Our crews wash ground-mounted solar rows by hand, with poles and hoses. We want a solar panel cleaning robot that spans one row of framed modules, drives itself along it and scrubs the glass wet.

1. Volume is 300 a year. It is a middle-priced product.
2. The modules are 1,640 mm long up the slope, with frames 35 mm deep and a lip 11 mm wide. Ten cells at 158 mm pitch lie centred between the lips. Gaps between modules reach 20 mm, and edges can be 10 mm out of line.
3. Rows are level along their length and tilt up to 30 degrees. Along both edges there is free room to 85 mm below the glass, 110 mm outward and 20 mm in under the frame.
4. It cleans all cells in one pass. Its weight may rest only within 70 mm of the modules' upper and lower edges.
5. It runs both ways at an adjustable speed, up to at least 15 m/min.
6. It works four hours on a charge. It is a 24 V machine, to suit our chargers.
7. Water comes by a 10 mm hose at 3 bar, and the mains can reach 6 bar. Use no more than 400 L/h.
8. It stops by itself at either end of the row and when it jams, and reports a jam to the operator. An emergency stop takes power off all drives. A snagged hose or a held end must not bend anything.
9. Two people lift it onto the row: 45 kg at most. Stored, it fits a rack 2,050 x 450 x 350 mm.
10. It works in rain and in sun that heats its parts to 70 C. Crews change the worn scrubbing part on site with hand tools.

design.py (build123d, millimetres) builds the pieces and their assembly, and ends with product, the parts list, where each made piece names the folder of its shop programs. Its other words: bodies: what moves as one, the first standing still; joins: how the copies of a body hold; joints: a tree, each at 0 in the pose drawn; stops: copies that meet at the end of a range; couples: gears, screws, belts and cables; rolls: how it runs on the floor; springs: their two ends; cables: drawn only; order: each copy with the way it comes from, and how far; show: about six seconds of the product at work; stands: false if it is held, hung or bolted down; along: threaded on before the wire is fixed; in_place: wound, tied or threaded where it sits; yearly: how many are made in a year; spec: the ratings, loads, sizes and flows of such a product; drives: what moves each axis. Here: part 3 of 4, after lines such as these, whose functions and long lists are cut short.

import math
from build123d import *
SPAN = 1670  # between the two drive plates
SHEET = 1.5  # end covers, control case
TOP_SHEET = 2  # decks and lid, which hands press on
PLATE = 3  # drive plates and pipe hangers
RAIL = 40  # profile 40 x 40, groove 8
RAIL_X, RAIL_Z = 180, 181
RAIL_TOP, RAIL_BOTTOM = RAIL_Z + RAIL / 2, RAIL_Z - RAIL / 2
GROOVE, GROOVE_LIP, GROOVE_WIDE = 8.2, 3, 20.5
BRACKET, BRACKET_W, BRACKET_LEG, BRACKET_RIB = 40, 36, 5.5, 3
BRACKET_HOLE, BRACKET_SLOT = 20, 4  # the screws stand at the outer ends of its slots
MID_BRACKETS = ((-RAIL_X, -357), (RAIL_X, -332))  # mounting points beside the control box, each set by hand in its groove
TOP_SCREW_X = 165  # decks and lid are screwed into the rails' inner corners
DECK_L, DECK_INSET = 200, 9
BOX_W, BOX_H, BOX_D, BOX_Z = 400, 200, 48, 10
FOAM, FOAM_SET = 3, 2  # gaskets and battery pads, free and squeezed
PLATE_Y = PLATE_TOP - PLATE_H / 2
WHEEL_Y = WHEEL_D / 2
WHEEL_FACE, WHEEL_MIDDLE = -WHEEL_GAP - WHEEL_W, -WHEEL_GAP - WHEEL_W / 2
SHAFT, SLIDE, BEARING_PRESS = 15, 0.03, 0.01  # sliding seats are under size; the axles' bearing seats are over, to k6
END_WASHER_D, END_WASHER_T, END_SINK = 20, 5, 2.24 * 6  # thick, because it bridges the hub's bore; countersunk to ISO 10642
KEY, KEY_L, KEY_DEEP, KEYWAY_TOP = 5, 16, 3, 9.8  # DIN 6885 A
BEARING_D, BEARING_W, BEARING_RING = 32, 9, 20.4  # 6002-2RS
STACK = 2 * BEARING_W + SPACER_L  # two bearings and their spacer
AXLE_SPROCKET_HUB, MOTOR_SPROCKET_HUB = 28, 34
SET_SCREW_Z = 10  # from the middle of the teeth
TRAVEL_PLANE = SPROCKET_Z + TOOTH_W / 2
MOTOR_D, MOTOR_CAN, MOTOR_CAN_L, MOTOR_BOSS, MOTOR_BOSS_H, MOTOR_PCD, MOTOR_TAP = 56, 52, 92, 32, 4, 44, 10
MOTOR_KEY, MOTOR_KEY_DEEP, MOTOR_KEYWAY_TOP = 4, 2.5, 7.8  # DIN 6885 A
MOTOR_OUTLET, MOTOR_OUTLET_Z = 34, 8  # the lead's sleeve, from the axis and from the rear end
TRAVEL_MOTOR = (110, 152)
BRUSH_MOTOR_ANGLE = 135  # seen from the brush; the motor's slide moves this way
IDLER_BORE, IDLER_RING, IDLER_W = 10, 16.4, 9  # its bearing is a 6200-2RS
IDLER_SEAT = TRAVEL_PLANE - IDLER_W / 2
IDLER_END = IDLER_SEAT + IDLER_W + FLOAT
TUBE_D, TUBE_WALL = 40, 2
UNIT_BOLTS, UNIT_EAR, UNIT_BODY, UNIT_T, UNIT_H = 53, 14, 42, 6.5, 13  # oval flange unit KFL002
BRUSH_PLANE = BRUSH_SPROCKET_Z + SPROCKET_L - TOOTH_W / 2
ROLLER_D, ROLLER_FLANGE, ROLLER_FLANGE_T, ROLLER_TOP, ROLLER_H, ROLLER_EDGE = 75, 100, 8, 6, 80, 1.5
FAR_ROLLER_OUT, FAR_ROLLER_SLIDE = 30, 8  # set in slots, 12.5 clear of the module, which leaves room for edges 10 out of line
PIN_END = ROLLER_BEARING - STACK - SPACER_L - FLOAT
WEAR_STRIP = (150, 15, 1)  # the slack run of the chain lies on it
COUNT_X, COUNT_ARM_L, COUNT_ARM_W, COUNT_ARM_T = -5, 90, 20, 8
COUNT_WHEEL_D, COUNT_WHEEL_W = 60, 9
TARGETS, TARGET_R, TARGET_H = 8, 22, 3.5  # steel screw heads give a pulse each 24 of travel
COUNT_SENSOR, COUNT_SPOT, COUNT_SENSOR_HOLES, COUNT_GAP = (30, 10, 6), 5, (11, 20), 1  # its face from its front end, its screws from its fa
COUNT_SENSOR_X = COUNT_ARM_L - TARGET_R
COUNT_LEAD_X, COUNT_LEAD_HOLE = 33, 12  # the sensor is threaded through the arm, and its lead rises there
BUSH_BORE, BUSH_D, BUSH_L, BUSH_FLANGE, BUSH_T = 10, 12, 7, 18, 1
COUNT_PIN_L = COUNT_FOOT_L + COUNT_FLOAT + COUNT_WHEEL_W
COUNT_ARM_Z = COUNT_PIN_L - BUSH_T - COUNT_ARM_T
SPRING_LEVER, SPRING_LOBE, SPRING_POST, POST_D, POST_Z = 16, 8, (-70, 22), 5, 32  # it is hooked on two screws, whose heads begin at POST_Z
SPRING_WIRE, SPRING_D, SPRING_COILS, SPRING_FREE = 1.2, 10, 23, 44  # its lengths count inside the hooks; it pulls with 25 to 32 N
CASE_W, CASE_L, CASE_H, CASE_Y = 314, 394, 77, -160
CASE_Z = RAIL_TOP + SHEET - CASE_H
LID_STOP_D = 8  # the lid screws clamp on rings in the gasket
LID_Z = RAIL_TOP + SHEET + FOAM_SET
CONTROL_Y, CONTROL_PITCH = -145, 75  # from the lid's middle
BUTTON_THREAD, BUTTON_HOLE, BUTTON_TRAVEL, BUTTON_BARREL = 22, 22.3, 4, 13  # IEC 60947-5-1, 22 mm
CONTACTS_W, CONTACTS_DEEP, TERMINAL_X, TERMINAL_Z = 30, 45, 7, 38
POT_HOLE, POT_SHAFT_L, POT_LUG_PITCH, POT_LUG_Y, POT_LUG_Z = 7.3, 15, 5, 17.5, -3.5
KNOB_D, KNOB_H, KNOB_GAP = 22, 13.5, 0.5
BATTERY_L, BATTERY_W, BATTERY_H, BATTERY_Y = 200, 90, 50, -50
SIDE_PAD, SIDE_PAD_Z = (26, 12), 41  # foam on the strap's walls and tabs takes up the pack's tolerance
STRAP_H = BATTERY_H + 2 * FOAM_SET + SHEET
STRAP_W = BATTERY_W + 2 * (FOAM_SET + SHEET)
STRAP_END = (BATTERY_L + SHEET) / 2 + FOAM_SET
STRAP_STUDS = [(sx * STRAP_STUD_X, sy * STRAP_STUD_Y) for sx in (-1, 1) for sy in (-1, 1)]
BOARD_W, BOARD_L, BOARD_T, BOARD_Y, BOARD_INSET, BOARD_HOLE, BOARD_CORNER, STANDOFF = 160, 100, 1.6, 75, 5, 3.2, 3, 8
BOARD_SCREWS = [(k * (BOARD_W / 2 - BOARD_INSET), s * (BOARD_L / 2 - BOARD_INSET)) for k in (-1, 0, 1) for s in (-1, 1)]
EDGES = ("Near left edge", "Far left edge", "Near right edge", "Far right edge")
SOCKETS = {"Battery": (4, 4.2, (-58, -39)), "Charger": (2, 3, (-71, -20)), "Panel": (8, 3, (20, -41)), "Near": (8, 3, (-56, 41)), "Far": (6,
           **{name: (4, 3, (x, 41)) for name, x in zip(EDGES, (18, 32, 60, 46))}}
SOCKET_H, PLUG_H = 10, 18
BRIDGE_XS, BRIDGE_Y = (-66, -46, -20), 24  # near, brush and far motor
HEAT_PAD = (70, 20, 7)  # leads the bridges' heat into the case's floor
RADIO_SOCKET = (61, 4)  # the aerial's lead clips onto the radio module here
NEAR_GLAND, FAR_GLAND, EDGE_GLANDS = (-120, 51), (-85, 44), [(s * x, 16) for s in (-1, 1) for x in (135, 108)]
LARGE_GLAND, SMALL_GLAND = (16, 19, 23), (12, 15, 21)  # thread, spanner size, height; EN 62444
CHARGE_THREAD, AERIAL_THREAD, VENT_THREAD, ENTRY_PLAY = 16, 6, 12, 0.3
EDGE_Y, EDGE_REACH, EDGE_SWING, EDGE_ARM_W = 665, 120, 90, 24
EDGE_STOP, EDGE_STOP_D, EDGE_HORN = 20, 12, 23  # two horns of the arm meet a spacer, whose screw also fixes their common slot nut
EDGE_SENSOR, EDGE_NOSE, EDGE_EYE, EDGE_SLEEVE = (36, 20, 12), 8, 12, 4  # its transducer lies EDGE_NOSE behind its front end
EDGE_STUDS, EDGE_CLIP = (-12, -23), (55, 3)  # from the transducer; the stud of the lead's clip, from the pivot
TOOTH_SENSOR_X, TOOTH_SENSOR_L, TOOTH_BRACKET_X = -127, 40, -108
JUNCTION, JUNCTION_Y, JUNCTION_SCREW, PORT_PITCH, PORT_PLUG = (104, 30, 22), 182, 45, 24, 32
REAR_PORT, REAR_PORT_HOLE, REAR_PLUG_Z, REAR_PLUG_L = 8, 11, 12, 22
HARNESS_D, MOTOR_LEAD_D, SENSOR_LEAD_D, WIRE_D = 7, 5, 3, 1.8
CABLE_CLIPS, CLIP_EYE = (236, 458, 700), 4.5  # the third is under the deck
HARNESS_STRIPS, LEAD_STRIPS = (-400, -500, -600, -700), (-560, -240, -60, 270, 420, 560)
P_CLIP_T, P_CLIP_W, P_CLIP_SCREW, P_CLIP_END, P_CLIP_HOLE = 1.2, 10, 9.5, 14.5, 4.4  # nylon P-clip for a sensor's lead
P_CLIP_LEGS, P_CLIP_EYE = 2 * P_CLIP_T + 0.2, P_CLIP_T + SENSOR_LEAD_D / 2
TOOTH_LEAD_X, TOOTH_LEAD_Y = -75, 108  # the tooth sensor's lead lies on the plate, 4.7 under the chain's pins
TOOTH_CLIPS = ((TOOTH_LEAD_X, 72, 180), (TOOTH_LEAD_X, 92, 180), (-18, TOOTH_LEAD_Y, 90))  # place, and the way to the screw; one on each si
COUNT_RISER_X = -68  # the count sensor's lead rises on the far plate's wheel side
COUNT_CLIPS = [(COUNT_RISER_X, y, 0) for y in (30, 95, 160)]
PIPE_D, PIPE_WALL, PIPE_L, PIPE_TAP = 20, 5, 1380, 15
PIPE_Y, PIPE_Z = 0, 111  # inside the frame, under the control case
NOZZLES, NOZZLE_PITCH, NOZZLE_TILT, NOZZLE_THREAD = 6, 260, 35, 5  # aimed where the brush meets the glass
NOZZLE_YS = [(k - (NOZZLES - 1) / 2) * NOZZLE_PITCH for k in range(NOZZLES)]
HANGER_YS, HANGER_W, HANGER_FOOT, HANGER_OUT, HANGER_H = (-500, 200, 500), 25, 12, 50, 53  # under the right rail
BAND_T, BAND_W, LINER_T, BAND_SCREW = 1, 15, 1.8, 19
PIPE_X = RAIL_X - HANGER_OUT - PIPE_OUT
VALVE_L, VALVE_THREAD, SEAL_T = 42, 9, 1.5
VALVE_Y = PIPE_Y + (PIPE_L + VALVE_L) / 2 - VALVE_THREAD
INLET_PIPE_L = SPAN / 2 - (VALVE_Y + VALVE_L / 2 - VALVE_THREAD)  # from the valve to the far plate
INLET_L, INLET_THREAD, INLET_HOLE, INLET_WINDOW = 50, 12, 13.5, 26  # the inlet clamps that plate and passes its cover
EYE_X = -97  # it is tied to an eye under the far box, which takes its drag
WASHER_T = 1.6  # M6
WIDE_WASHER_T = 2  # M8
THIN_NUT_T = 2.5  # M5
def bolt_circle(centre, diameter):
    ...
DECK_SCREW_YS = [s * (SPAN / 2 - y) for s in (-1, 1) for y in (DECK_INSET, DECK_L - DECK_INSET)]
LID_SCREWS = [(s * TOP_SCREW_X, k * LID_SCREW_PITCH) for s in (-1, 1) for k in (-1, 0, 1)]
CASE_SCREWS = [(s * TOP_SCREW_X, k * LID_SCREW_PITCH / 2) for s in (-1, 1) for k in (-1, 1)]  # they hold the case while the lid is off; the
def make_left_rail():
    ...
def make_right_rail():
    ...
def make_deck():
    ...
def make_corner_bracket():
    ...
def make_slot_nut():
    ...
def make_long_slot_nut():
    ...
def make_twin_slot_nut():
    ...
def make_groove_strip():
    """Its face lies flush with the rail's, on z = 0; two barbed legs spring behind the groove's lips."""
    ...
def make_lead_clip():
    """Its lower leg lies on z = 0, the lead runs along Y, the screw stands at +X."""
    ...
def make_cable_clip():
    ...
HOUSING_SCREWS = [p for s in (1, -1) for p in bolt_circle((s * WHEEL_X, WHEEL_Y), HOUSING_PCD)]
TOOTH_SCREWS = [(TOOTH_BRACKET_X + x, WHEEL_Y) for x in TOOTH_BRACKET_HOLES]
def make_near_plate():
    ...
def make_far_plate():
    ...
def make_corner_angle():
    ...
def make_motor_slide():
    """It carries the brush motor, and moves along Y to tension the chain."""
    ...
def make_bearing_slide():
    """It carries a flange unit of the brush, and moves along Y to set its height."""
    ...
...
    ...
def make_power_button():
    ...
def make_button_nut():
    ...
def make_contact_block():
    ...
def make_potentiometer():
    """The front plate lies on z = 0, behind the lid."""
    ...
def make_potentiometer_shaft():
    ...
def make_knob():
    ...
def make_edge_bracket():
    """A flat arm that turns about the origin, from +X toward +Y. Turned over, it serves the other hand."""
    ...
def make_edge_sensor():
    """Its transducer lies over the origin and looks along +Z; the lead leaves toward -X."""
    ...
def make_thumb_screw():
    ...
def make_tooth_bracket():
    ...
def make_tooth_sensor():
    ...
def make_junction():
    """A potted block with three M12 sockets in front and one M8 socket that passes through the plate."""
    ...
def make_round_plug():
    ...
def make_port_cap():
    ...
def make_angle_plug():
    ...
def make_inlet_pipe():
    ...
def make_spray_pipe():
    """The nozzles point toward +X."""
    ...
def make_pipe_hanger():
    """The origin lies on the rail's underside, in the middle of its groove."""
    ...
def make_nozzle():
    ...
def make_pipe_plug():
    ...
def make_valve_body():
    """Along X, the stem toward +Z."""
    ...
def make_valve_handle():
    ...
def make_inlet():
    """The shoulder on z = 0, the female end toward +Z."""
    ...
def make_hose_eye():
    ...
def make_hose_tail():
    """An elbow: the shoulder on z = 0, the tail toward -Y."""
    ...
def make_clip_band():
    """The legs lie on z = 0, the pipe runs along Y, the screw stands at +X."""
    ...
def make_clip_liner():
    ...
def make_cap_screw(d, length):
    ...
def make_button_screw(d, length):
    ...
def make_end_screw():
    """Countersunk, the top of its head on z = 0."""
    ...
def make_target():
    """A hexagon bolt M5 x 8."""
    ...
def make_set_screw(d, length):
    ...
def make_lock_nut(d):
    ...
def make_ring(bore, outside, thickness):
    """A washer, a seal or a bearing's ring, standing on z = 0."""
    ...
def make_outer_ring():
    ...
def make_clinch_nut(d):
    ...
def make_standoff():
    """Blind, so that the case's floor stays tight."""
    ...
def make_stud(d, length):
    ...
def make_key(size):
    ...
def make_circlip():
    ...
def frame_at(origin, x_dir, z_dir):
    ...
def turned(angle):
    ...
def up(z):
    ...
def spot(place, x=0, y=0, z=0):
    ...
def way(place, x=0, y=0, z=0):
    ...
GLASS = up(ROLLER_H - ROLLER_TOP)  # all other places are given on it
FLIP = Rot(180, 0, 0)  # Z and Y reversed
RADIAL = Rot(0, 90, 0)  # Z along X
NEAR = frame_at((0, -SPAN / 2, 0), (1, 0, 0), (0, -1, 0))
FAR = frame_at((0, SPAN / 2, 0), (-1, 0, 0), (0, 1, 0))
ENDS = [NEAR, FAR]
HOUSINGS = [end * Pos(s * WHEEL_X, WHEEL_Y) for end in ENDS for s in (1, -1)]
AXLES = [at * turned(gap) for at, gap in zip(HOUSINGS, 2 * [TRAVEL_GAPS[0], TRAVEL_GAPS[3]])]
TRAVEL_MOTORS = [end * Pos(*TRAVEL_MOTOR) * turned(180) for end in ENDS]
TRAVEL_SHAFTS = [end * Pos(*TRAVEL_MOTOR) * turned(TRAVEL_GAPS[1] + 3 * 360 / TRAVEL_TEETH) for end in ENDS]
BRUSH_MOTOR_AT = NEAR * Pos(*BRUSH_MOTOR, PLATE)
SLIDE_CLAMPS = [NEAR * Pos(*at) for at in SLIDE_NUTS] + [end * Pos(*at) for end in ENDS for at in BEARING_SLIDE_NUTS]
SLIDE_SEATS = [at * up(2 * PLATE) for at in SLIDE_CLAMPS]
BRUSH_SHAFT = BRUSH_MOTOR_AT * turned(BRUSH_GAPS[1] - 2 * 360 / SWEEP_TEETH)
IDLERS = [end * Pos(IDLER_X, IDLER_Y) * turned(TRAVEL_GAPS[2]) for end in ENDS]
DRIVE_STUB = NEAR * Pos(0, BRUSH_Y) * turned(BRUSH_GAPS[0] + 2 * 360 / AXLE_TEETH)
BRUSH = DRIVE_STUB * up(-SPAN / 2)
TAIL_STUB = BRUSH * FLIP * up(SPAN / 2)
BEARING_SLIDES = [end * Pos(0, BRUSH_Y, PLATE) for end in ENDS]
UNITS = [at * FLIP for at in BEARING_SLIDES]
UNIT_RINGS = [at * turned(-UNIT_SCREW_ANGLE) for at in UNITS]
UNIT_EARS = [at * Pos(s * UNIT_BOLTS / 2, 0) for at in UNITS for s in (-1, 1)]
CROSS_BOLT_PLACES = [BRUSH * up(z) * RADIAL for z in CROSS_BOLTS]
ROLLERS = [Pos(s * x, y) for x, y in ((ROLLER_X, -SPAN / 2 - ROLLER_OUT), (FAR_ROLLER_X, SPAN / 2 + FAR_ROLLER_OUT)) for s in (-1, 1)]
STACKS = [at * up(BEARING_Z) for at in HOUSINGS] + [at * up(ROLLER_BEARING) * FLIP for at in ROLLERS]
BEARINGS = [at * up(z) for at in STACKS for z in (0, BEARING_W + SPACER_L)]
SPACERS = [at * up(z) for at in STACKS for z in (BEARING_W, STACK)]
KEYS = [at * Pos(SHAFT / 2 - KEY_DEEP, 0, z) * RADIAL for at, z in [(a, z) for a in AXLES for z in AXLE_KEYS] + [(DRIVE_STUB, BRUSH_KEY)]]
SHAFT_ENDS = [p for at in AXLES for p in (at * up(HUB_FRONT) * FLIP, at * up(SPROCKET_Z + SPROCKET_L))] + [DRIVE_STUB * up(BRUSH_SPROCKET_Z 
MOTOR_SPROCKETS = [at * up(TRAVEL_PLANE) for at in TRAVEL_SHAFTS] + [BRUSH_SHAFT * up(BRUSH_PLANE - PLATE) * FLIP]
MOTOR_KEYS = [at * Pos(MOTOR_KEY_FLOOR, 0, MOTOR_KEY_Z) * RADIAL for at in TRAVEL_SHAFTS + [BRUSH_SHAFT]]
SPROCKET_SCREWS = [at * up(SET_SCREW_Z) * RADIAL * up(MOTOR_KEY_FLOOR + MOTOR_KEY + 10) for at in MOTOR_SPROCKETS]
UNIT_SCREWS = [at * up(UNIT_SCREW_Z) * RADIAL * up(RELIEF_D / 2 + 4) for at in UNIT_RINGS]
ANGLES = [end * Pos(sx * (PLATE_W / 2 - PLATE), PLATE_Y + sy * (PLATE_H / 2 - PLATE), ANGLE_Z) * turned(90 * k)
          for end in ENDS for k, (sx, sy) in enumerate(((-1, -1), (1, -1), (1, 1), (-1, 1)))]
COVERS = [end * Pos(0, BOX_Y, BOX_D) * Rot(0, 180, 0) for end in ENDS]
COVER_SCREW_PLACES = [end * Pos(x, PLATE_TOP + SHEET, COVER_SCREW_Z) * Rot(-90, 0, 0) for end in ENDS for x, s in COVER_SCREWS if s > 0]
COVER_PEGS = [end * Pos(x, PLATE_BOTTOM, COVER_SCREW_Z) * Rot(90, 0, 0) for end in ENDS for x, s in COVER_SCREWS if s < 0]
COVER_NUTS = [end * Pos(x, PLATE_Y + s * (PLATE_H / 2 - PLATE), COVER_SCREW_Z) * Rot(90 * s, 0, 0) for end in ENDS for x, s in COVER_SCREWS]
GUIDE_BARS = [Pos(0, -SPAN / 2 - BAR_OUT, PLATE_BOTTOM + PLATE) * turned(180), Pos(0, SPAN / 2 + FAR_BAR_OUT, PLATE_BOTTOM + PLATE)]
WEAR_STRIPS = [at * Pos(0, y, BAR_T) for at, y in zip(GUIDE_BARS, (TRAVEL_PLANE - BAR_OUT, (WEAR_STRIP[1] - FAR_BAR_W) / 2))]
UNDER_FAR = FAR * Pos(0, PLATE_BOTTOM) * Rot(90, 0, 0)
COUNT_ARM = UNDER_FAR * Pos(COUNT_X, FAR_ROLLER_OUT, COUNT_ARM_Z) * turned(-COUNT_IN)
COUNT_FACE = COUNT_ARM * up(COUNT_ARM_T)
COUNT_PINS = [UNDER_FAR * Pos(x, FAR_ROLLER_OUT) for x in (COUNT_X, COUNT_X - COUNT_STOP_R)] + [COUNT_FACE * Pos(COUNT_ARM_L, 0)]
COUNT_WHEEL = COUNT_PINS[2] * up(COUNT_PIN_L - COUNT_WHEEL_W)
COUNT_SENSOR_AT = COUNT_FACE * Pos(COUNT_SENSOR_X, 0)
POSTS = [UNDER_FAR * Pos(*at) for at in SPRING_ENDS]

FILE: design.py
SPRING = UNDER_FAR * frame_at((*SPRING_POST, POST_Z - SPRING_D / 2 - 0.2), (0, 0, 1), Vector(SPRING_ENDS[0]) - Vector(SPRING_POST)) * up(-POST_D / 2)
TOOTH_SENSORS = [end * Pos(TOOTH_SENSOR_X, WHEEL_Y, TRAVEL_PLANE) * RADIAL for end in ENDS]
TOOTH_NUTS = [at * up(TOOTH_BRACKET_X - TOOTH_SENSOR_X) * side for at in TOOTH_SENSORS for side in (up(SHEET), FLIP)]
JUNCTIONS = [end * Pos(0, JUNCTION_Y) * FLIP for end in ENDS]
NEAR_PORTS, FAR_PORTS = [[at * Pos(k * PORT_PITCH, 0, JUNCTION[2]) for k in (-1, 0, 1)] for at in JUNCTIONS]

CORNERS = [(s, e) for s in (-1, 1) for e in (-1, 1)]  # left or right, near or far
# Brackets: X along the rail, away from the upright leg; Y downward.
BRACKETS = [frame_at((s * RAIL_X, e * SPAN / 2, RAIL_BOTTOM), (0, -e, 0), (e, 0, 0)) for s, e in CORNERS]
BRACKETS += [frame_at((x, y, RAIL_BOTTOM), (0, -1, 0), (1, 0, 0)) for x, y in MID_BRACKETS]
BRACKET_FEET = [at * Pos(BRACKET_HOLE, 0, 0) * Rot(-90, 0, 0) for at in BRACKETS]
BRACKET_LEGS = [at * Pos(0, BRACKET_HOLE, 0) * RADIAL for at in BRACKETS[:4]]
EDGE_BRACKETS = [frame_at((s * RAIL_X, e * EDGE_Y, RAIL_BOTTOM - PLATE / 2), (0, e, 0), (0, 0, -s * e)) for s, e in CORNERS]
EDGE_PIVOTS = [frame_at((s * RAIL_X, e * EDGE_Y, RAIL_BOTTOM), (0, e, 0), (0, 0, -1)) for s, e in CORNERS]
EDGE_STOPS = [at * Pos(-EDGE_STOP, 0) for at in EDGE_PIVOTS]
EDGE_SENSORS = [at * Pos(EDGE_REACH, 0, PLATE) for at in EDGE_PIVOTS]
EDGE_HOLES = [at * Pos(x, 0) for at in EDGE_SENSORS for x in EDGE_STUDS]
EDGE_CLIPS = [frame_at((s * (RAIL_X + EDGE_CLIP[1] - P_CLIP_SCREW), e * (EDGE_Y + EDGE_CLIP[0]), RAIL_BOTTOM - PLATE), (s, 0, 0), (0, 0, -1)) for s, e in CORNERS]
PLATE_CLIPS = [end * Pos(x, y, PLATE) * turned(angle) for end in ENDS for x, y, angle in TOOTH_CLIPS] + [FAR * Pos(x, y) * turned(angle) * FLIP for x, y, angle in COUNT_CLIPS]
ON_CLIP = Pos(P_CLIP_SCREW, 0, P_CLIP_LEGS)
INNER_GROOVE = frame_at((RAIL / 2 - RAIL_X, 0, RAIL_Z), (0, 1, 0), (1, 0, 0))  # of the left rail
LOWER_GROOVES = [frame_at((s * RAIL_X, 0, RAIL_BOTTOM), (0, 1, 0), (0, 0, -1)) for s in (-1, 1)]
GROOVE_STRIPS = [INNER_GROOVE * Pos(y, 0) for y in HARNESS_STRIPS] + [at * Pos(y, 0) for at in LOWER_GROOVES for y in LEAD_STRIPS]

PIPE = frame_at((PIPE_X, PIPE_Y, PIPE_Z), (-math.sin(math.radians(NOZZLE_TILT)), 0, -math.cos(math.radians(NOZZLE_TILT))), (0, 1, 0))
PIPE_END = PIPE * FLIP * up(PIPE_L / 2)
NOZZLE_PLACES = [PIPE * up(z) * RADIAL * up(PIPE_D / 2) for z in NOZZLE_YS]
VALVE = frame_at((PIPE_X, VALVE_Y, PIPE_Z), (0, 1, 0), (0, 0, 1))
INLET = FAR * Pos(-PIPE_X, PIPE_Z, PLATE)
HOSE_TAIL = INLET * up(INLET_L + SEAL_T)
HOSE_EYE = UNDER_FAR * Pos(EYE_X, FAR_ROLLER_OUT, WIDE_WASHER_T)
HANGERS = [Pos(RAIL_X, y, RAIL_BOTTOM) for y in HANGER_YS]
HANGER_FEET = [at * turned(90) * FLIP for at in HANGERS]
HANGER_SEATS = [at * up(PLATE) for at in HANGER_FEET]
BANDS = [frame_at((RAIL_X - HANGER_OUT, y, PIPE_Z), (0, 0, 1), (-1, 0, 0)) for y in HANGER_YS]
BAND_FEET = [at * Pos(BAND_SCREW, 0) for at in BANDS]
IN_GROOVE = up(-GROOVE_LIP)
FRAME_SEATS = [at * up(BRACKET_LEG) for at in BRACKET_FEET + BRACKET_LEGS]
BAND_SEATS = [at * up(2 * BAND_T) for at in BAND_FEET]
NUT_SEATS = [at * FLIP for at in IDLERS]
IDLER_SEATS = [at * up(IDLER_END) for at in IDLERS]

CASE = Pos(0, CASE_Y, CASE_Z)
LID = Pos(0, CASE_Y, LID_Z)
POWER, STOP, SPEED = [LID * Pos(k * CONTROL_PITCH, CONTROL_Y, TOP_SHEET) for k in (-1, 0, 1)]
BATTERY_BED = CASE * Pos(0, BATTERY_Y, SHEET)
BATTERY = BATTERY_BED * up(FOAM_SET)
SIDE_PADS = [BATTERY_BED * turned(90 * k) * Pos(0, inside / 2, SIDE_PAD_Z) * Rot(90, 0, 0) for k, inside in enumerate(2 * [STRAP_W - 2 * SHEET, 2 * STRAP_END - SHEET])]
BOARD = CASE * Pos(0, BOARD_Y, STANDOFF)
SOCKET_PLACES = {name: BOARD * Pos(*at, BOARD_T) for name, (_, _, at) in SOCKETS.items()}
ENTRIES = [CASE * frame_at((x, CASE_L / 2, z), (1, 0, 0), (0, 1, 0)) for (x, z), _ in REAR_ENTRIES]
HARNESS_ENTRIES, EDGE_ENTRIES, (CHARGE_ENTRY, AERIAL_ENTRY, VENT_ENTRY) = ENTRIES[:2], ENTRIES[2:6], ENTRIES[6:]
CHARGE_CAP = CHARGE_ENTRY * up(4)
BEHIND, UNDER_LID = up(-SHEET) * FLIP, up(-TOP_SHEET) * FLIP  # a nut on the other side of the sheet


def placed(piece, places):
    return [GLASS * at * piece for at in places]


# ================================================================ what the product list is made from
def copies(name, *numbers):
    return [f"{name}-{n}" for n in numbers]


def run(name, first, last):
    return copies(name, *range(first, last + 1))


def made(folder, material, finish, **more):
    return {"folder": folder, "material": material, "finish": finish, **more}


def bought(name, material, finish, grams, *threads, **more):
    return {"bought": name, "material": material, "finish": finish, "grams": grams, **({"threads": list(threads)} if threads else {}), **more}


def standard(name):
    return {"bought": name, "finish": "stainless steel"}


def thread(d, pitch, start, end, male=False):
    """Between two points, or two heights on the piece's own axis."""
    ends = [list(p) if isinstance(p, tuple) else [0, 0, p] for p in (start, end)]
    return {"male": male, "d": d, "pitch": pitch, "from": ends[0], "to": ends[1]}


def times(length, side):
    return [length * v for v in side]


def put(names, side, travel):
    return {"put": [names] if isinstance(names, str) else names, "from": list(side), "travel": travel}


def put_along(names, *moves):
    return {"put": [names] if isinstance(names, str) else names, "path": [list(move) for move in moves]}


def group(name, first, *steps):
    return {"group": name, "steps": [{"put": [first] if isinstance(first, str) else first}, *steps]}


def hinge(name, place, axis, **more):
    return {"name": name, "type": "hinge", "on": "frame", "moves": name, "at": spot(GLASS * place), "axis": list(axis), **more}


def push_button(name, place, pair):
    return {"name": name, "type": "slide", "on": "frame", "moves": name, "at": spot(GLASS * place), "axis": list(BELOW), "range": [0, BUTTON_TRAVEL], "holds_by": pair}


def cable(d, corners, finish="black rubber", body="frame", carried=0):
    """Straight runs from corner to corner, with a bend of 3.2 diameters at each. The body carries its last corners."""
    corners = [GLASS.position + Vector(*c) for c in corners]
    bodies = (len(corners) - carried) * ["frame"] + carried * [body]
    ways = [(b - a).normalized() for a, b in zip(corners, corners[1:])]
    through = [(bodies[0], corners[0], ways[0])]
    for on, corner, before, after in zip(bodies[1:], corners[1:], ways, ways[1:]):
        back = 3.2 * d * math.tan(math.radians(before.get_angle(after)) / 2)
        through += [(on, corner - before * back, before), (on, corner + after * back, after)]
    through.append((bodies[-1], corners[-1], ways[-1]))
    return {"d": d, "finish": finish, "through": [[on, [round(v, 2) for v in at], [round(v, 4) for v in along]] for on, at, along in through]}


LEFT, RIGHT, FRONT, REAR, BELOW, ABOVE = (-1, 0, 0), (1, 0, 0), (0, -1, 0), (0, 1, 0), (0, 0, -1), (0, 0, 1)
WHEELS = ["near right wheel", "near left wheel", "far left wheel", "far right wheel"]
EDGE_ARMS = [f"{name.lower()} arm" for name in EDGES]
BLUE, BRIGHT, STAINLESS, BLACK = "#1e6ef5 paint", "aluminium", "stainless steel", "black plastic"


# ---------------------------------------------------------------- cable ways but for the two harnesses in the left rail
GROOVE_X = RAIL / 2 - RAIL_X - 8.5  # the near harness lies this far inside the left rail's inner groove, behind cover strips
CLIPPED_X = RAIL / 2 - RAIL_X + CLIP_EYE
REAR_WALL = CASE_Y + CASE_L / 2
LOOM_Z = 192  # the panel wires pass over the battery
LIP_X, LIP_Z = RAIL_X - 8.5, RAIL_BOTTOM + GROOVE_LIP + 2  # a sensor's lead lies on the lip of a lower groove, beside the slot nuts


def at_plug(name, x=0, z=None):
    """Where a wire leaves a plug on the board, or the point above it at height z."""
    top = spot(SOCKET_PLACES[name], x, 0, PLUG_H)
    return top if z is None else [*top[:2], z]


def to_gland(name, gland, run_up):
    """From a plug on the board to the straight that passes its gland."""
    x, z = gland[0], CASE_Z + gland[1]
    return [at_plug(name), at_plug(name, z=RAIL_Z), (x, REAR_WALL - run_up, z)], x, z


def to_port(x, port):
    """A harness stays on the rail until it is level with its plug, and crosses over a motor, which keeps it far above the brush."""
    across, y, z = spot(port, z=PORT_PLUG + 23)
    return [(x, y, RAIL_Z), (x + 28, y, RAIL_Z), (-TRAVEL_MOTOR[0] + 10, y, RAIL_Z + 9), (across, y, z), spot(port, z=PORT_PLUG)]


def near_harness():
    inside, x, z = to_gland("Near", NEAR_GLAND, 50)
    turn = REAR_WALL + 52
    return cable(HARNESS_D, [*inside, (x, turn, z), (GROOVE_X, turn, RAIL_Z), *to_port(GROOVE_X, NEAR_PORTS[0])])


def far_harness():
    inside, x, z = to_gland("Far", FAR_GLAND, 42)
    turn = REAR_WALL + 63
    return cable(HARNESS_D, [*inside, (x, turn, z), (CLIPPED_X, turn, z), (CLIPPED_X, turn + 60, RAIL_Z), *to_port(CLIPPED_X, FAR_PORTS[2])])


def motor_lead(motor, gear_l, port):
    """It is too short to sag as far as the brush."""
    outlet = [spot(motor, MOTOR_OUTLET + x, 0, MOTOR_OUTLET_Z - gear_l - MOTOR_CAN_L) for x in (0, 16)]
    return cable(MOTOR_LEAD_D, [*outlet, spot(port, z=PORT_PLUG + 16), spot(port, z=PORT_PLUG)])


def tooth_sensor_lead(end):
    """Down to the plate, and through three clips to its plug."""
    x, y, plug, low = TOOTH_LEAD_X, TOOTH_LEAD_Y, JUNCTION_Y - REAR_PLUG_L, PLATE + P_CLIP_EYE
    corners = [(TOOTH_SENSOR_X + TOOTH_SENSOR_L, WHEEL_Y, TRAVEL_PLANE), (x, WHEEL_Y, TRAVEL_PLANE), (x, WHEEL_Y + 12, low), (x, y, low), (0, y, low),
               (0, plug - 25, low), (0, plug - 8, REAR_PLUG_Z), (0, plug, REAR_PLUG_Z)]
    return cable(SENSOR_LEAD_D, [spot(end, *c) for c in corners])


def count_sensor_lead():
    """From its plug down the plate through three clips, then in a bow along the lower wall, which lets the arm swing."""
    port, x, face, bow = FAR_PORTS[0], COUNT_RISER_X, -P_CLIP_EYE, 3
    turn, middle = spot(port, z=PORT_PLUG + 12), COUNT_ARM_T + COUNT_SENSOR[2] / 2
    on_frame = [spot(port, z=PORT_PLUG), turn, (-x, *turn[1:]), spot(FAR, x, JUNCTION_Y, face), *[spot(UNDER_FAR, *at, bow) for at in ((x, face), (x + 18, 8), (16, 8))]]
    on_arm = [(COUNT_LEAD_X, 0, bow - COUNT_ARM_Z), (COUNT_LEAD_X, 0, middle + 0.3), (COUNT_SENSOR_X + COUNT_SPOT - COUNT_SENSOR[0], 0, middle + 0.3)]
    return cable(SENSOR_LEAD_D, on_frame + [spot(COUNT_ARM, *c) for c in on_arm], body="count arm", carried=len(on_arm))


def edge_sensor_lead(name, gland, arm, sensor, clip, corner):
    """From the board out through its gland, along the rail in its lower groove, and in a bow past the pivot to the clip on the arm."""
    (s, e), x, z = corner, gland[0], CASE_Z + gland[1]
    groove, lip, inside, turn = s * RAIL_X, s * LIP_X, REAR_WALL - 28 + 5 * e, REAR_WALL + 48 + 8 * e
    y, deep, bow, tail = e * EDGE_Y, LIP_Z + 2, RAIL_BOTTOM - 13, EDGE_NOSE - EDGE_SENSOR[0] - EDGE_SLEEVE
    on_frame = [at_plug(name), at_plug(name, z=175), (at_plug(name)[0], inside, z), (x, inside, z), (x, turn, z), (groove, turn, z),
                (groove, turn + 35 * e, deep), (groove, turn + 50 * e, deep), (lip, turn + 75 * e, LIP_Z), (lip, y - 105 * e, LIP_Z),
                (groove, y - 80 * e, deep), (groove, y - 60 * e, deep), (groove, y - 42 * e, bow)]
    through_clip = sorted((spot(clip, 0, d, P_CLIP_EYE) for d in (-12, 12)), key=lambda at: e * at[1])
    on_arm = [*through_clip, *[spot(sensor, tail - d, 0, EDGE_SENSOR[2] / 2) for d in (5, 0)]]
    return cable(SENSOR_LEAD_D, [*on_frame, (groove - 20 * s, y, bow), *on_arm], body=arm, carried=len(on_arm))


def panel_wires():
    ends = [spot(at, s * TERMINAL_X, CONTACTS_W / 2 - 4, -TERMINAL_Z) for at in (POWER, STOP) for s in (-1, 1)]
    ends += [spot(SPEED, k * POT_LUG_PITCH, POT_LUG_Y, POT_LUG_Z - TOP_SHEET) for k in (-1, 0, 1)]
    wires = []
    for k, (x, y, z) in enumerate(ends):
        pin, drop = 1.9 * (k - 3), spot(BATTERY)[1] - BATTERY_W / 2 - 15
        fan = [(x, drop, LOOM_Z), (x, drop, z)] if z < LOOM_Z else [(x, drop + 15, LOOM_Z), (x, drop, z)]
        corners = [at_plug("Panel", pin), at_plug("Panel", pin, LOOM_Z), (at_plug("Panel", pin)[0], drop + 100 + 6 * abs(k - 3.5), LOOM_Z), (x, drop + 30, LOOM_Z), *fan, (x, y, z)]
        wires.append(cable(WIRE_D, corners, "red plastic" if k < 4 else "grey plastic"))
    return wires


def battery_lead():
    x, y, z = spot(BATTERY, -BATTERY_L / 2 - 4, 0, BATTERY_H / 2)
    return cable(6, [(x, y, z), (x - 28, y, z), (x - 28, at_plug("Battery")[1], RAIL_Z), at_plug("Battery", z=RAIL_Z), at_plug("Battery")])


def charging_lead():
    x, y, z = spot(CHARGE_ENTRY, z=-19)
    return cable(4.5, [at_plug("Charger"), at_plug("Charger", z=z), (x, at_plug("Charger")[1], z), (x, y, z)])


def aerial_lead():
    radio, inner = spot(BOARD, *RADIO_SOCKET, BOARD_T), spot(AERIAL_ENTRY, z=-9)
    return cable(1.2, [radio, (*radio[:2], LOOM_Z), (inner[0], inner[1] - 40, LOOM_Z), (inner[0], inner[1] - 15, inner[2]), inner], "grey plastic")


# ---------------------------------------------------------------- order of assembly
def bearing(n):
    return [f"Bearing outer ring-{n}", f"Bearing inner ring-{n}"]


def axle_groups(k):
    """The bearings and their spacer are stacked on the axle, and go into the housing with it."""
    side = way(STACKS[k - 1], z=1)
    return [group(f"axle {k}", f"Axle-{k}", put(bearing(2 * k - 1), side, 85), put(f"Spacer-{2 * k - 1}", side, 85), put(bearing(2 * k), side, 85)),
            group(f"housing {k}", f"Axle housing-{k}", put(f"@axle {k}", side, 85), put(f"Circlip-{k}", side, 85))]


def roller_group(r, body):
    """The pin follows the first bearing, and centres the spacer and the second one."""
    k = 4 + r
    return group(f"roller {r}", body, put(bearing(2 * k - 1), BELOW, 95), put(f"Guide pin-{r}", ABOVE, 50), put(f"Spacer-{2 * k - 1}", BELOW, 85),
                 put(bearing(2 * k), BELOW, 85), put(f"Circlip-{k}", BELOW, 85))


def edge_group(n):
    pair = (2 * n - 1, 2 * n)
    return group(f"edge sensor {n}", f"Edge sensor bracket-{n}", put([*copies("Edge sensor stud", *pair), f"Edge clip stud-{n}"], ABOVE, 30),
                 put([f"Edge sensor-{n}", f"Lead clip-{len(PLATE_CLIPS) + n}"], BELOW, 30), put([*copies("Edge sensor nut", *pair), f"Edge clip nut-{n}"], BELOW, 30))


def unit_group(e):
    """A flange unit is screwed to its slide on the bench."""
    outward, inward, pair = way(ENDS[e - 1], z=1), way(ENDS[e - 1], z=-1), (2 * e - 1, 2 * e)
    return group(f"brush bearing {e}", f"Bearing slide-{e}", put(copies("Unit nut", *pair), outward, 20),
                 put([f"Flange unit housing-{e}", f"Flange unit ring-{e}"], inward, 30), put(copies("Unit screw", *pair), inward, 40))


def on_count_pin(n):
    return [put(f"Count washer-{n}", BELOW, 30), put(f"Count bolt-{n}", BELOW, 50)]


def count_groups():
    return [group("count wheel", "Count wheel-1", put(run("Target", 1, TARGETS), ABOVE, 20)),
            *[group(f"post {n}", post, put(f"Post nut-{n}", ABOVE, 30)) for n, post in enumerate(("Arm post-1", "Spring post-1"), 1)],
            group("count arm", "Count arm-1", put("@post 1", BELOW, 30), put("Count bush-1", BELOW, 30), put("Count sensor-1", BELOW, 30),
                  put(copies("Count sensor screw", 1, 2), BELOW, 30), put("Lead grommet-1", ABOVE, 30),
                  put("Count pin-3", BELOW, 30), put("@count wheel", BELOW, 30), *on_count_pin(3))]


def count_steps():
    return [put(copies("Count pin", 1, 2), BELOW, 30), put("@post 2", BELOW, 60), put("@count arm", BELOW, 70), *on_count_pin(1), *on_count_pin(2),
            put("Count spring-1", way(SPRING, y=1), 50), put("Guide washer-5", BELOW, 30), put("Hose eye-1", BELOW, 30)]


def clip_steps(first, last, side):
    return [put(run("Lead clip", first, last), side, 60), put(run("Lead clip screw", first, last), side, 60)]


def slide_steps(slide, n, outward, inward):
    pair = (2 * n - 1, 2 * n)
    return [put(copies("Slide nut", *pair), inward, 20), put(slide, outward, 70), put(copies("Slide washer", *pair), outward, 60), put(copies("Slide screw", *pair), outward, 60)]


def key_in(n, outward):
    return put_along(f"Key-{n}", way(KEYS[n - 1], z=4), times(60, outward))


def axle_steps(k, outward, inward):
    return [key_in(2 * k - 1, inward), put(f"@wheel {k}", inward, 60), put(f"End washer-{2 * k - 1}", inward, 20), put(f"End screw-{2 * k - 1}", inward, 30),
            put(f"Spacer-{2 * k}", outward, 50), key_in(2 * k, outward), put(f"Axle sprocket-{k}", outward, 50), put(f"End washer-{2 * k}", outward, 20), put(f"End screw-{2 * k}", outward, 30)]


def motor_steps(k, motor, sprocket_copy, outward, inward):
    return [put(motor, inward, 60), put(run("Motor screw", 4 * k - 3, 4 * k), outward, 60),
            put_along(f"Motor key-{k}", way(MOTOR_KEYS[k - 1], z=4), times(50, outward)), put(sprocket_copy, outward, 50),
            put_along(f"Sprocket screw-{k}", way(SPROCKET_SCREWS[k - 1], z=25), times(50, outward))]


def end_box(name, e, plate, bar, *more):
    outward, inward = way(ENDS[e - 1], z=1), way(ENDS[e - 1], z=-1)
    pair, sensor = (2 * e - 1, 2 * e), way(TOOTH_SENSORS[e - 1], z=1)
    return group(
        name, plate, put(run("Corner angle", 4 * e - 3, 4 * e), outward, 60), put(copies("Clinch nut", e, e + 2), outward, 60),
        *[put_along(run("Cover nut", n, n + 1), times(10, side), times(20, outward)) for n, side in ((4 * e - 3, BELOW), (4 * e - 1, ABOVE))],
        *slide_steps(f"@brush bearing {e}", 1 + e, outward, inward),
        *[put(f"@housing {k}", outward, 110) for k in pair], put(run("Housing screw", 8 * e - 7, 8 * e), inward, 30),
        put(bar, outward, 60), put_along(f"Wear strip-{e}", times(3, ABOVE), times(60, outward)), *[put(f"@roller {r}", BELOW, 20) for r in pair],
        put([f"Spacer-{8 + 2 * r}" for r in pair], BELOW, 60), put(copies("Guide washer", *pair), BELOW, 60), put(copies("Guide bolt", *pair), BELOW, 110),
        *more, put(f"Tooth sensor bracket-{e}", outward, 60), put(copies("Tooth bracket screw", *pair), outward, 60),
        put_along(f"@tooth sensor {e}", times(22, sensor), times(50, outward)),
        put_along(f"Tooth sensor nut-{pair[1]}", times(-19.5, sensor), times(50, outward)), *clip_steps(3 * e - 2, 3 * e, outward),
        *axle_steps(pair[0], outward, inward), *axle_steps(pair[1], outward, inward),
        *motor_steps(e, [f"Travel motor-{e}", f"Travel motor shaft-{e}"], f"Travel sprocket-{e}", outward, inward),
        put(f"Idler pin-{e}", outward, 60), put([f"Idler-{e}", f"Idler inner ring-{e}"], outward, 50), put(f"Idler washer-{e}", outward, 40), put(f"Idler bolt-{e}", outward, 60),
        put(f"Nut washer-{e}", inward, 30), put(f"Lock nut-{e}", inward, 30), {"put": [f"Travel chain-{e}"], "in_place": "wound"},
        put(f"Junction-{e}", inward, 60), put(copies("Junction screw", *pair), inward, 60), put(f"Angle plug-{e}", outward, 60))


def rail_group(name, r, first, *more):
    """Nuts and clips slide in from the rail's ends, the inner ones first. Each end has a corner bracket and the stop of a sensor's arm."""
    ends, middle = (2 * r - 1, 2 * r), 4 + r
    return group(
        name, first, put(f"Slot nut-{r}", FRONT, 560), *more,
        *[put(f"{nut} slot nut-{n}", side, travel) for n, side in zip(ends, (FRONT, REAR)) for nut, travel in (("Twin", 220), ("Long", 60))],
        put(copies("Corner bracket", *ends, middle), BELOW, 30), put(copies("Bracket washer", *ends, middle) + copies("Edge stop", *ends), BELOW, 60),
        put(copies("Bracket screw", *ends, middle) + copies("Edge stop screw", *ends), BELOW, 70))


def bracket_steps(n, side, inward):
    return [put_along(f"Bracket {piece}-{n}", times(55, inward), times(40, side)) for piece in ("washer", "screw")]


def entry_steps(names, nuts):
    return [put(names, REAR, 40), put_along(nuts, (0, -20, 0), (0, 0, 100))]


if __name__ == "__main__":
    shaft, lock_nut, washer = make_motor_shaft(), make_lock_nut(6), make_ring(6.4, 12, WASHER_T)
    button_nut, contact_block = make_button_nut(), make_contact_block()
    m3x5, m5x10, m6x16 = make_button_screw(3, 5), make_button_screw(5, 10), make_button_screw(6, 16)
    clinch_nut, small_gland_nut = make_clinch_nut(6), make_panel_nut(SMALL_GLAND[0], 18, 5)
    assembly = Compound(children=[
        GLASS * Pos(-RAIL_X, 0, RAIL_Z) * make_left_rail(),  # Left rail-1
        GLASS * Pos(RAIL_X, 0, RAIL_Z) * make_right_rail(),  # Right rail-1
        GLASS * NEAR * make_near_plate(),  # Near plate-1
        GLASS * FAR * make_far_plate(),  # Far plate-1
        *placed(make_corner_angle(), ANGLES),  # Corner angle
        GLASS * COVERS[0] * make_end_cover(),  # End cover-1
        GLASS * COVERS[1] * make_far_cover(),  # Far cover-1
        *placed(make_cover_gasket(), [end * Pos(0, PLATE_Y, BOX_D - SHEET - FOAM) for end in ENDS]),  # Cover gasket
        *placed(make_button_screw(4, 8), COVER_SCREW_PLACES),  # Cover screw
        *placed(make_cap_screw(4, 6), COVER_PEGS),  # Cover peg
        *placed(make_clinch_nut(4), COVER_NUTS),  # Cover nut
        *placed(make_deck(), [Pos(0, e * (SPAN - DECK_L) / 2, RAIL_TOP) for e in (-1, 1)]),  # Deck
        *placed(make_button_screw(4, 12), [Pos(s * TOP_SCREW_X, y, RAIL_TOP + TOP_SHEET) for y in DECK_SCREW_YS for s in (-1, 1)]),  # Deck screw
        *placed(make_cap_screw(8, 20), [end * Pos(s * RAIL_X, RAIL_Z, PLATE) for end in ENDS for s in (-1, 1)]),  # Rail screw
        *placed(make_corner_bracket(), BRACKETS),  # Corner bracket
        *placed(make_long_slot_nut(), [at * IN_GROOVE for at in BRACKET_FEET[:4]]),  # Long slot nut
        *placed(make_slot_nut(), [at * IN_GROOVE for at in BRACKET_FEET[4:] + HANGER_FEET]),  # Slot nut
        *placed(washer, FRAME_SEATS),  # Bracket washer
        *placed(m6x16, [at * up(WASHER_T) for at in FRAME_SEATS]),  # Bracket screw
        *placed(clinch_nut, [at * up(-PLATE) * FLIP for at in BRACKET_LEGS]),  # Clinch nut
        *placed(make_cable_clip(), [INNER_GROOVE * Pos(y, 0) for y in CABLE_CLIPS]),  # Cable clip
        *placed(make_groove_strip(), GROOVE_STRIPS),  # Groove strip
        *placed(make_lead_clip(), PLATE_CLIPS + EDGE_CLIPS),  # Lead clip
        *placed(make_button_screw(4, 6), [at * ON_CLIP for at in PLATE_CLIPS]),  # Lead clip screw
        *placed(make_axle_housing(), HOUSINGS),  # Axle housing
        *placed(m5x10, [end * Pos(*at) * FLIP for end in ENDS for at in HOUSING_SCREWS]),  # Housing screw
        *placed(make_outer_ring(), BEARINGS),  # Bearing outer ring
        *placed(make_ring(SHAFT, BEARING_RING, BEARING_W), BEARINGS),  # Bearing inner ring
        *placed(make_spacer(), SPACERS),  # Spacer
        *placed(make_circlip(), [at * up(STACK) for at in STACKS]),  # Circlip
        *placed(make_axle(), AXLES),  # Axle
        *placed(make_key(KEY), KEYS),  # Key
        *placed(make_wheel_hub(), AXLES),  # Wheel hub
        *placed(make_tyre(), [at * up(WHEEL_MIDDLE) for at in AXLES]),  # Tyre
        *placed(make_axle_sprocket(), [at * up(TRAVEL_PLANE) for at in AXLES] + [DRIVE_STUB * up(BRUSH_PLANE) * FLIP]),  # Axle sprocket
        *placed(make_end_washer(), SHAFT_ENDS),  # End washer
        *placed(make_end_screw(), [at * up(END_WASHER_T) for at in SHAFT_ENDS]),  # End screw
        *placed(make_travel_motor(), TRAVEL_MOTORS),  # Travel motor
        *placed(shaft, TRAVEL_SHAFTS),  # Travel motor shaft
        GLASS * BRUSH_MOTOR_AT * turned(BRUSH_MOTOR_ANGLE - 90) * make_motor_slide(),  # Motor slide-1
        *placed(clinch_nut, [at * FLIP for at in SLIDE_CLAMPS]),  # Slide nut
        *placed(washer, SLIDE_SEATS),  # Slide washer
        *placed(make_cap_screw(6, 12), [at * up(WASHER_T) for at in SLIDE_SEATS]),  # Slide screw
        GLASS * BRUSH_MOTOR_AT * make_brush_motor(),  # Brush motor-1
        GLASS * BRUSH_SHAFT * shaft,  # Brush motor shaft-1
        *placed(m5x10, [at * Pos(*p, PLATE) for at in TRAVEL_MOTORS + [BRUSH_MOTOR_AT] for p in bolt_circle((0, 0), MOTOR_PCD)]),  # Motor screw
        *placed(make_travel_sprocket(), MOTOR_SPROCKETS[:2]),  # Travel sprocket
        GLASS * MOTOR_SPROCKETS[2] * make_brush_motor_sprocket(),  # Brush motor sprocket-1
        *placed(make_key(MOTOR_KEY), MOTOR_KEYS),  # Motor key
        *placed(make_set_screw(5, 10), SPROCKET_SCREWS),  # Sprocket screw
        *placed(make_idler_pin(), IDLERS),  # Idler pin
        *placed(make_idler(), [at * up(TRAVEL_PLANE) for at in IDLERS]),  # Idler
        *placed(make_ring(IDLER_BORE, IDLER_RING, IDLER_W), [at * up(IDLER_SEAT) for at in IDLERS]),  # Idler inner ring
        *placed(washer, IDLER_SEATS),  # Idler washer
        *placed(make_cap_screw(6, 35), [at * up(WASHER_T) for at in IDLER_SEATS]),  # Idler bolt
        *placed(make_travel_chain(), [end * up(TRAVEL_PLANE) for end in ENDS]),  # Travel chain
        GLASS * NEAR * up(BRUSH_PLANE) * make_brush_chain(),  # Brush chain-1
        GLASS * BRUSH * make_brush_tube(),  # Brush tube-1
        GLASS * BRUSH * make_brush_sleeve(),  # Brush sleeve-1
        GLASS * BRUSH * make_bristles(),  # Bristles-1
        *placed(make_brush_plug(), [DRIVE_STUB, TAIL_STUB]),  # Brush plug
        GLASS * DRIVE_STUB * make_drive_stub(),  # Drive stub-1
        GLASS * TAIL_STUB * make_tail_stub(),  # Tail stub-1
        *placed(make_cap_screw(6, 50), [at * up(TUBE_D / 2) for at in CROSS_BOLT_PLACES]),  # Cross bolt
        *placed(lock_nut, [at * FLIP * up(TUBE_D / 2) for at in CROSS_BOLT_PLACES]),  # Cross bolt nut
        *placed(make_flange_unit_housing(), UNITS),  # Flange unit housing
        *placed(make_flange_unit_ring(), UNIT_RINGS),  # Flange unit ring

        *placed(make_set_screw(4, 4), UNIT_SCREWS),  # Ring screw
        *placed(make_bearing_slide(), BEARING_SLIDES),  # Bearing slide
        *placed(clinch_nut, [at * up(-PLATE) * FLIP for at in UNIT_EARS]),  # Unit nut
        *placed(make_cap_screw(6, 16), [at * up(UNIT_T) for at in UNIT_EARS]),  # Unit screw
        *placed(lock_nut, [at * up(WASHER_T) for at in NUT_SEATS]),  # Lock nut
        *placed(washer, NUT_SEATS),  # Nut washer
        *placed(make_guide_roller(), ROLLERS[:2]),  # Guide roller
        *placed(make_far_roller(), ROLLERS[2:]),  # Far roller
        *placed(make_guide_pin(), ROLLERS),  # Guide pin
        GLASS * GUIDE_BARS[0] * make_guide_bar(),  # Guide bar-1
        GLASS * GUIDE_BARS[1] * make_far_guide_bar(),  # Far guide bar-1
        *placed(make_pad(WEAR_STRIP), WEAR_STRIPS),  # Wear strip
        *placed(make_ring(8.4, 24, WIDE_WASHER_T), [at * up(PIN_END) * FLIP for at in ROLLERS] + [HOSE_EYE * FLIP]),  # Guide washer
        *placed(make_cap_screw(8, 60), [at * up(PIN_END - WIDE_WASHER_T) * FLIP for at in ROLLERS]),  # Guide bolt
        *placed(make_count_pin(), COUNT_PINS),  # Count pin
        *placed(make_ring(6.4, BUSH_FLANGE, WASHER_T), [at * up(COUNT_PIN_L) for at in COUNT_PINS]),  # Count washer
        *placed(make_cap_screw(6, 30), [at * up(COUNT_PIN_L + WASHER_T) for at in COUNT_PINS]),  # Count bolt
        GLASS * COUNT_ARM * make_count_arm(),  # Count arm-1
        GLASS * COUNT_FACE * make_count_bush(),  # Count bush-1
        GLASS * COUNT_ARM * Pos(COUNT_LEAD_X, 0) * FLIP * make_lead_grommet(),  # Lead grommet-1
        GLASS * COUNT_WHEEL * make_count_wheel(),  # Count wheel-1
        *placed(make_target(), [COUNT_WHEEL * Pos(*at) * FLIP for at in TARGET_PLACES]),  # Target
        GLASS * COUNT_SENSOR_AT * make_count_sensor(),  # Count sensor-1
        *placed(make_button_screw(3, 12), [COUNT_SENSOR_AT * Pos(-x, 0, COUNT_SENSOR[2]) for x in COUNT_SENSOR_HOLES]),  # Count sensor screw
        GLASS * POSTS[0] * up(POST_Z) * make_cap_screw(POST_D, 20),  # Arm post-1
        GLASS * POSTS[1] * up(POST_Z) * make_cap_screw(POST_D, 40),  # Spring post-1
        *placed(make_panel_nut(POST_D, 8, THIN_NUT_T), [POSTS[0] * up(COUNT_ARM_Z + COUNT_ARM_T), POSTS[1]]),  # Post nut
        GLASS * SPRING * make_count_spring(),  # Count spring-1
        *placed(make_tooth_bracket(), [end * Pos(TOOTH_BRACKET_X, WHEEL_Y, PLATE) for end in ENDS]),  # Tooth sensor bracket
        *placed(m3x5, [end * Pos(*at, PLATE + SHEET) for end in ENDS for at in TOOTH_SCREWS]),  # Tooth bracket screw
        *placed(make_tooth_sensor(), TOOTH_SENSORS),  # Tooth sensor
        *placed(make_panel_nut(8, 13, 4), TOOTH_NUTS),  # Tooth sensor nut
        *placed(make_junction(), JUNCTIONS),  # Junction
        *placed(make_cap_screw(3, 25), [at * Pos(s * JUNCTION_SCREW, 0, JUNCTION[2]) for at in JUNCTIONS for s in (-1, 1)]),  # Junction screw
        *placed(make_round_plug(), NEAR_PORTS + FAR_PORTS),  # Round plug
        GLASS * CHARGE_CAP * make_port_cap(),  # Port cap-1
        *placed(make_angle_plug(), [end * Pos(0, JUNCTION_Y) for end in ENDS]),  # Angle plug
        *placed(make_edge_bracket(), EDGE_BRACKETS),  # Edge sensor bracket
        *placed(make_edge_sensor(), EDGE_SENSORS),  # Edge sensor
        *placed(make_stud(3, 20), [at * up(-PLATE) for at in EDGE_HOLES]),  # Edge sensor stud
        *placed(make_lock_nut(3), [at * up(EDGE_SENSOR[2]) for at in EDGE_HOLES]),  # Edge sensor nut
        *placed(make_stud(4, 12), [at * Pos(P_CLIP_SCREW, 0, -PLATE) for at in EDGE_CLIPS]),  # Edge clip stud
        *placed(make_lock_nut(4), [at * ON_CLIP for at in EDGE_CLIPS]),  # Edge clip nut
        *placed(make_twin_slot_nut(), [at * IN_GROOVE for at in EDGE_PIVOTS]),  # Twin slot nut
        *placed(make_thumb_screw(), [at * up(PLATE) for at in EDGE_PIVOTS]),  # Thumb screw
        *placed(make_ring(6.4, EDGE_STOP_D, PLATE), EDGE_STOPS),  # Edge stop
        *placed(make_button_screw(6, 12), [at * up(PLATE) for at in EDGE_STOPS]),  # Edge stop screw
        GLASS * CASE * make_control_case(),  # Control case-1
        *placed(make_button_screw(3, 12), [CASE * Pos(*at, CASE_H) for at in CASE_SCREWS]),  # Case screw
        *placed(make_corner_seal(), [CASE, CASE * turned(180)]),  # Corner seal
        *placed(make_mirrored_corner_seal(), [CASE, CASE * turned(180)]),  # Mirrored corner seal
        GLASS * LID * up(-FOAM) * make_lid_gasket(),  # Lid gasket-1
        *placed(make_ring(4.3, LID_STOP_D, FOAM_SET), [LID * Pos(*at, -FOAM_SET) for at in LID_SCREWS]),  # Lid stop
        GLASS * LID * make_lid(),  # Lid-1
        *placed(make_button_screw(4, 16), [LID * Pos(*at, TOP_SHEET) for at in LID_SCREWS]),  # Lid screw
        GLASS * POWER * make_power_barrel(),  # Power switch barrel-1
        GLASS * POWER * make_power_bezel(),  # Power switch bezel-1
        GLASS * POWER * make_power_button(),  # Power switch button-1
        GLASS * POWER * UNDER_LID * button_nut,  # Power switch nut-1
        GLASS * POWER * contact_block,  # Power switch contacts-1
        GLASS * STOP * make_stop_collar(),  # Emergency stop collar-1
        GLASS * STOP * make_stop_head(),  # Emergency stop head-1
        GLASS * STOP * UNDER_LID * button_nut,  # Emergency stop nut-1
        GLASS * STOP * contact_block,  # Emergency stop contacts-1
        GLASS * SPEED * up(-TOP_SHEET) * make_potentiometer(),  # Potentiometer-1
        GLASS * SPEED * up(-TOP_SHEET) * make_potentiometer_shaft(),  # Potentiometer shaft-1
        GLASS * SPEED * make_panel_nut(7, 10, 2.5),  # Potentiometer nut-1
        GLASS * SPEED * up(KNOB_GAP) * make_knob(),  # Speed knob-1
        GLASS * BATTERY * make_battery(),  # Battery-1
        *placed(make_battery_pad(), [BATTERY_BED, BATTERY_BED * up(STRAP_H - SHEET - FOAM)]),  # Battery pad
        *placed(make_side_pad(), SIDE_PADS),  # Side pad
        GLASS * BATTERY_BED * make_battery_strap(),  # Battery strap-1
        *placed(make_stud(4, 10), [BATTERY_BED * Pos(*at, -SHEET) for at in STRAP_STUDS]),  # Strap stud
        *placed(make_lock_nut(4), [BATTERY_BED * Pos(*at, SHEET) for at in STRAP_STUDS]),  # Strap nut
        *placed(make_standoff(), [BOARD * Pos(*at, -STANDOFF) for at in BOARD_SCREWS]),  # Standoff
        GLASS * BOARD * Pos(sum(BRIDGE_XS[::2]) / 2, BRIDGE_Y, SHEET - STANDOFF) * make_pad(HEAT_PAD),  # Heat pad-1
        GLASS * BOARD * make_controller_board(),  # Controller board-1
        *placed(m3x5, [BOARD * Pos(*at, BOARD_T) for at in BOARD_SCREWS]),  # Board screw
        GLASS * SOCKET_PLACES["Battery"] * make_socket("Battery"),  # Battery socket-1
        GLASS * SOCKET_PLACES["Battery"] * make_plug("Battery"),  # Battery plug-1
        GLASS * SOCKET_PLACES["Charger"] * make_socket("Charger"),  # Charger socket-1
        GLASS * SOCKET_PLACES["Charger"] * make_plug("Charger"),  # Charger plug-1
        GLASS * SOCKET_PLACES["Panel"] * make_socket("Panel"),  # Panel socket-1
        GLASS * SOCKET_PLACES["Panel"] * make_plug("Panel"),  # Panel plug-1
        GLASS * SOCKET_PLACES["Near"] * make_socket("Near"),  # Near socket-1
        GLASS * SOCKET_PLACES["Near"] * make_plug("Near"),  # Near plug-1
        GLASS * SOCKET_PLACES["Far"] * make_socket("Far"),  # Far socket-1
        GLASS * SOCKET_PLACES["Far"] * make_plug("Far"),  # Far plug-1
        *placed(make_socket(EDGES[0]), [SOCKET_PLACES[name] for name in EDGES]),  # Edge socket
        *placed(make_plug(EDGES[0]), [SOCKET_PLACES[name] for name in EDGES]),  # Edge plug
        *placed(make_gland(*LARGE_GLAND, HARNESS_D), HARNESS_ENTRIES),  # Harness gland
        *placed(make_panel_nut(LARGE_GLAND[0], 22, 5), [at * BEHIND for at in HARNESS_ENTRIES]),  # Harness gland nut
        *placed(make_gland(*SMALL_GLAND, SENSOR_LEAD_D), EDGE_ENTRIES),  # Sensor gland
        *placed(small_gland_nut, [at * BEHIND for at in EDGE_ENTRIES]),  # Sensor gland nut
        GLASS * CHARGE_ENTRY * make_charge_socket(),  # Charge socket-1
        GLASS * CHARGE_ENTRY * BEHIND * make_panel_nut(CHARGE_THREAD, 19, 3),  # Charge socket nut-1
        GLASS * AERIAL_ENTRY * make_aerial(),  # Aerial-1
        GLASS * AERIAL_ENTRY * BEHIND * make_panel_nut(AERIAL_THREAD, 8, 2),  # Aerial nut-1
        GLASS * VENT_ENTRY * make_vent(),  # Vent-1
        GLASS * VENT_ENTRY * BEHIND * small_gland_nut,  # Vent nut-1
        GLASS * PIPE * make_spray_pipe(),  # Spray pipe-1
        *placed(make_nozzle(), NOZZLE_PLACES),  # Nozzle
        GLASS * PIPE_END * up(SEAL_T) * make_pipe_plug(),  # Pipe plug-1
        *placed(make_ring(14.2, 18, SEAL_T), [PIPE_END, INLET * up(INLET_L)]),  # Sealing ring
        GLASS * VALVE * make_valve_body(),  # Valve body-1
        GLASS * VALVE * make_valve_handle(),  # Valve handle-1
        GLASS * INLET * up(-PLATE - INLET_PIPE_L / 2) * make_inlet_pipe(),  # Inlet pipe-1
        GLASS * INLET * make_inlet(),  # Inlet-1
        GLASS * HOSE_TAIL * make_hose_tail(),  # Hose tail-1
        GLASS * HOSE_EYE * make_hose_eye(),  # Hose eye-1
        *placed(make_clip_band(), BANDS),  # Pipe clip band
        *placed(make_clip_liner(), BANDS),  # Pipe clip liner
        *placed(washer, BAND_SEATS),  # Pipe clip washer
        *placed(make_button_screw(6, 12), [at * up(WASHER_T) for at in BAND_SEATS]),  # Pipe clip screw
        *placed(make_pipe_hanger(), HANGERS),  # Pipe hanger
        *placed(clinch_nut, [at * up(-PLATE) * FLIP for at in BAND_FEET]),  # Hanger nut
        *placed(washer, HANGER_SEATS),  # Hanger washer
        *placed(m6x16, [at * up(WASHER_T) for at in HANGER_SEATS]),  # Hanger screw
    ])


MOTOR_THREADS = [thread(5, 0.8, (*at, 0), (*at, -MOTOR_TAP)) for at in bolt_circle((0, 0), MOTOR_PCD)]
SPROCKET_THREAD = thread(5, 0.8, (MOTOR_SPROCKET_HUB / 2, 0, SET_SCREW_Z), (MOTOR_KEYWAY_TOP, 0, SET_SCREW_Z))
TRAVEL_UNIT = "planetary gear motor 56 mm, 24 V 2.2 A, 51:1, 60 rpm, 5 N m, keyed shaft, splash-proof, with lead"
BRUSH_UNIT = "planetary gear motor 56 mm, 24 V 2.2 A, 14:1, 230 rpm, 1.6 N m, keyed shaft, splash-proof, with lead"
IDLER_UNIT = "idler sprocket 06B, 15 teeth, stainless, with sealed ball bearing, bore 10"
FLANGE_UNIT = "oval flange bearing unit SKFL002, stainless, self-aligning, bore 15"
BRUSH_SLEEVE = "tufted roller brush 130 x 1605, nylon filament 0.2 on a PP sleeve, with gaps for a cross bolt at one end"
POWER_SWITCH = "latching push switch 22 mm, 1 NO, 24 V 5 A, IP65"
STOP_SWITCH = "emergency stop switch 22 mm, 40 mm mushroom, twist release, 1 NC, 24 V 5 A, IP65"
POTENTIOMETER = "potentiometer 16 mm, 10k linear, splined shaft, sealed at shaft and panel"
BALL_VALVE = "mini ball valve G1/4, male to male, 15 bar"
P_CLIP = "P-clip 20 x 15, stainless, EPDM lined, DIN 3016"
CONNECTORS = {"Battery": "Mini-Fit Jr connector, 4 ways, 9 A each", "Charger": "Micro-Fit connector, 2 ways, 5 A each", "Panel": "Micro-Fit connector, 8 ways",
              "Near": "Micro-Fit connector, 8 ways, 5 A each", "Far": "Micro-Fit connector, 6 ways, 5 A each", "Edge": "Micro-Fit connector, 4 ways"}
SEALANT = "MS polymer sealant, paintable"
HANGER_NUMBERS = range(1, len(HANGER_YS) + 1)
ROLLER_BODIES = {"left roller": "Guide roller-1", "right roller": "Guide roller-2", "far left roller": "Far roller-1", "far right roller": "Far roller-2"}
BOARD_SOCKETS, BOARD_PLUGS = [[f"{name} {part}-1" for name in CONNECTORS] + run(f"Edge {part}", 2, len(EDGES)) for part in ("socket", "plug")]
SHOW_TRAVEL = 600
ROLLER_TURN, COUNT_TURN = [round(math.degrees(SHOW_TRAVEL / (d / 2))) for d in (ROLLER_D, COUNT_WHEEL_D)]

product = {
    "name": "Solar panel cleaning robot",
    "yearly": 300,
    "pieces": {
        "Left rail": made("left_rail", "aluminium 6063-T6", BRIGHT),
        "Right rail": made("right_rail", "aluminium 6063-T6", BRIGHT),
        "Near plate": made("near_plate", "structural steel S355", BLUE),
        "Far plate": made("far_plate", "structural steel S355", BLUE),
        "Corner angle": made("corner_angle", "mild steel S235", BLUE),
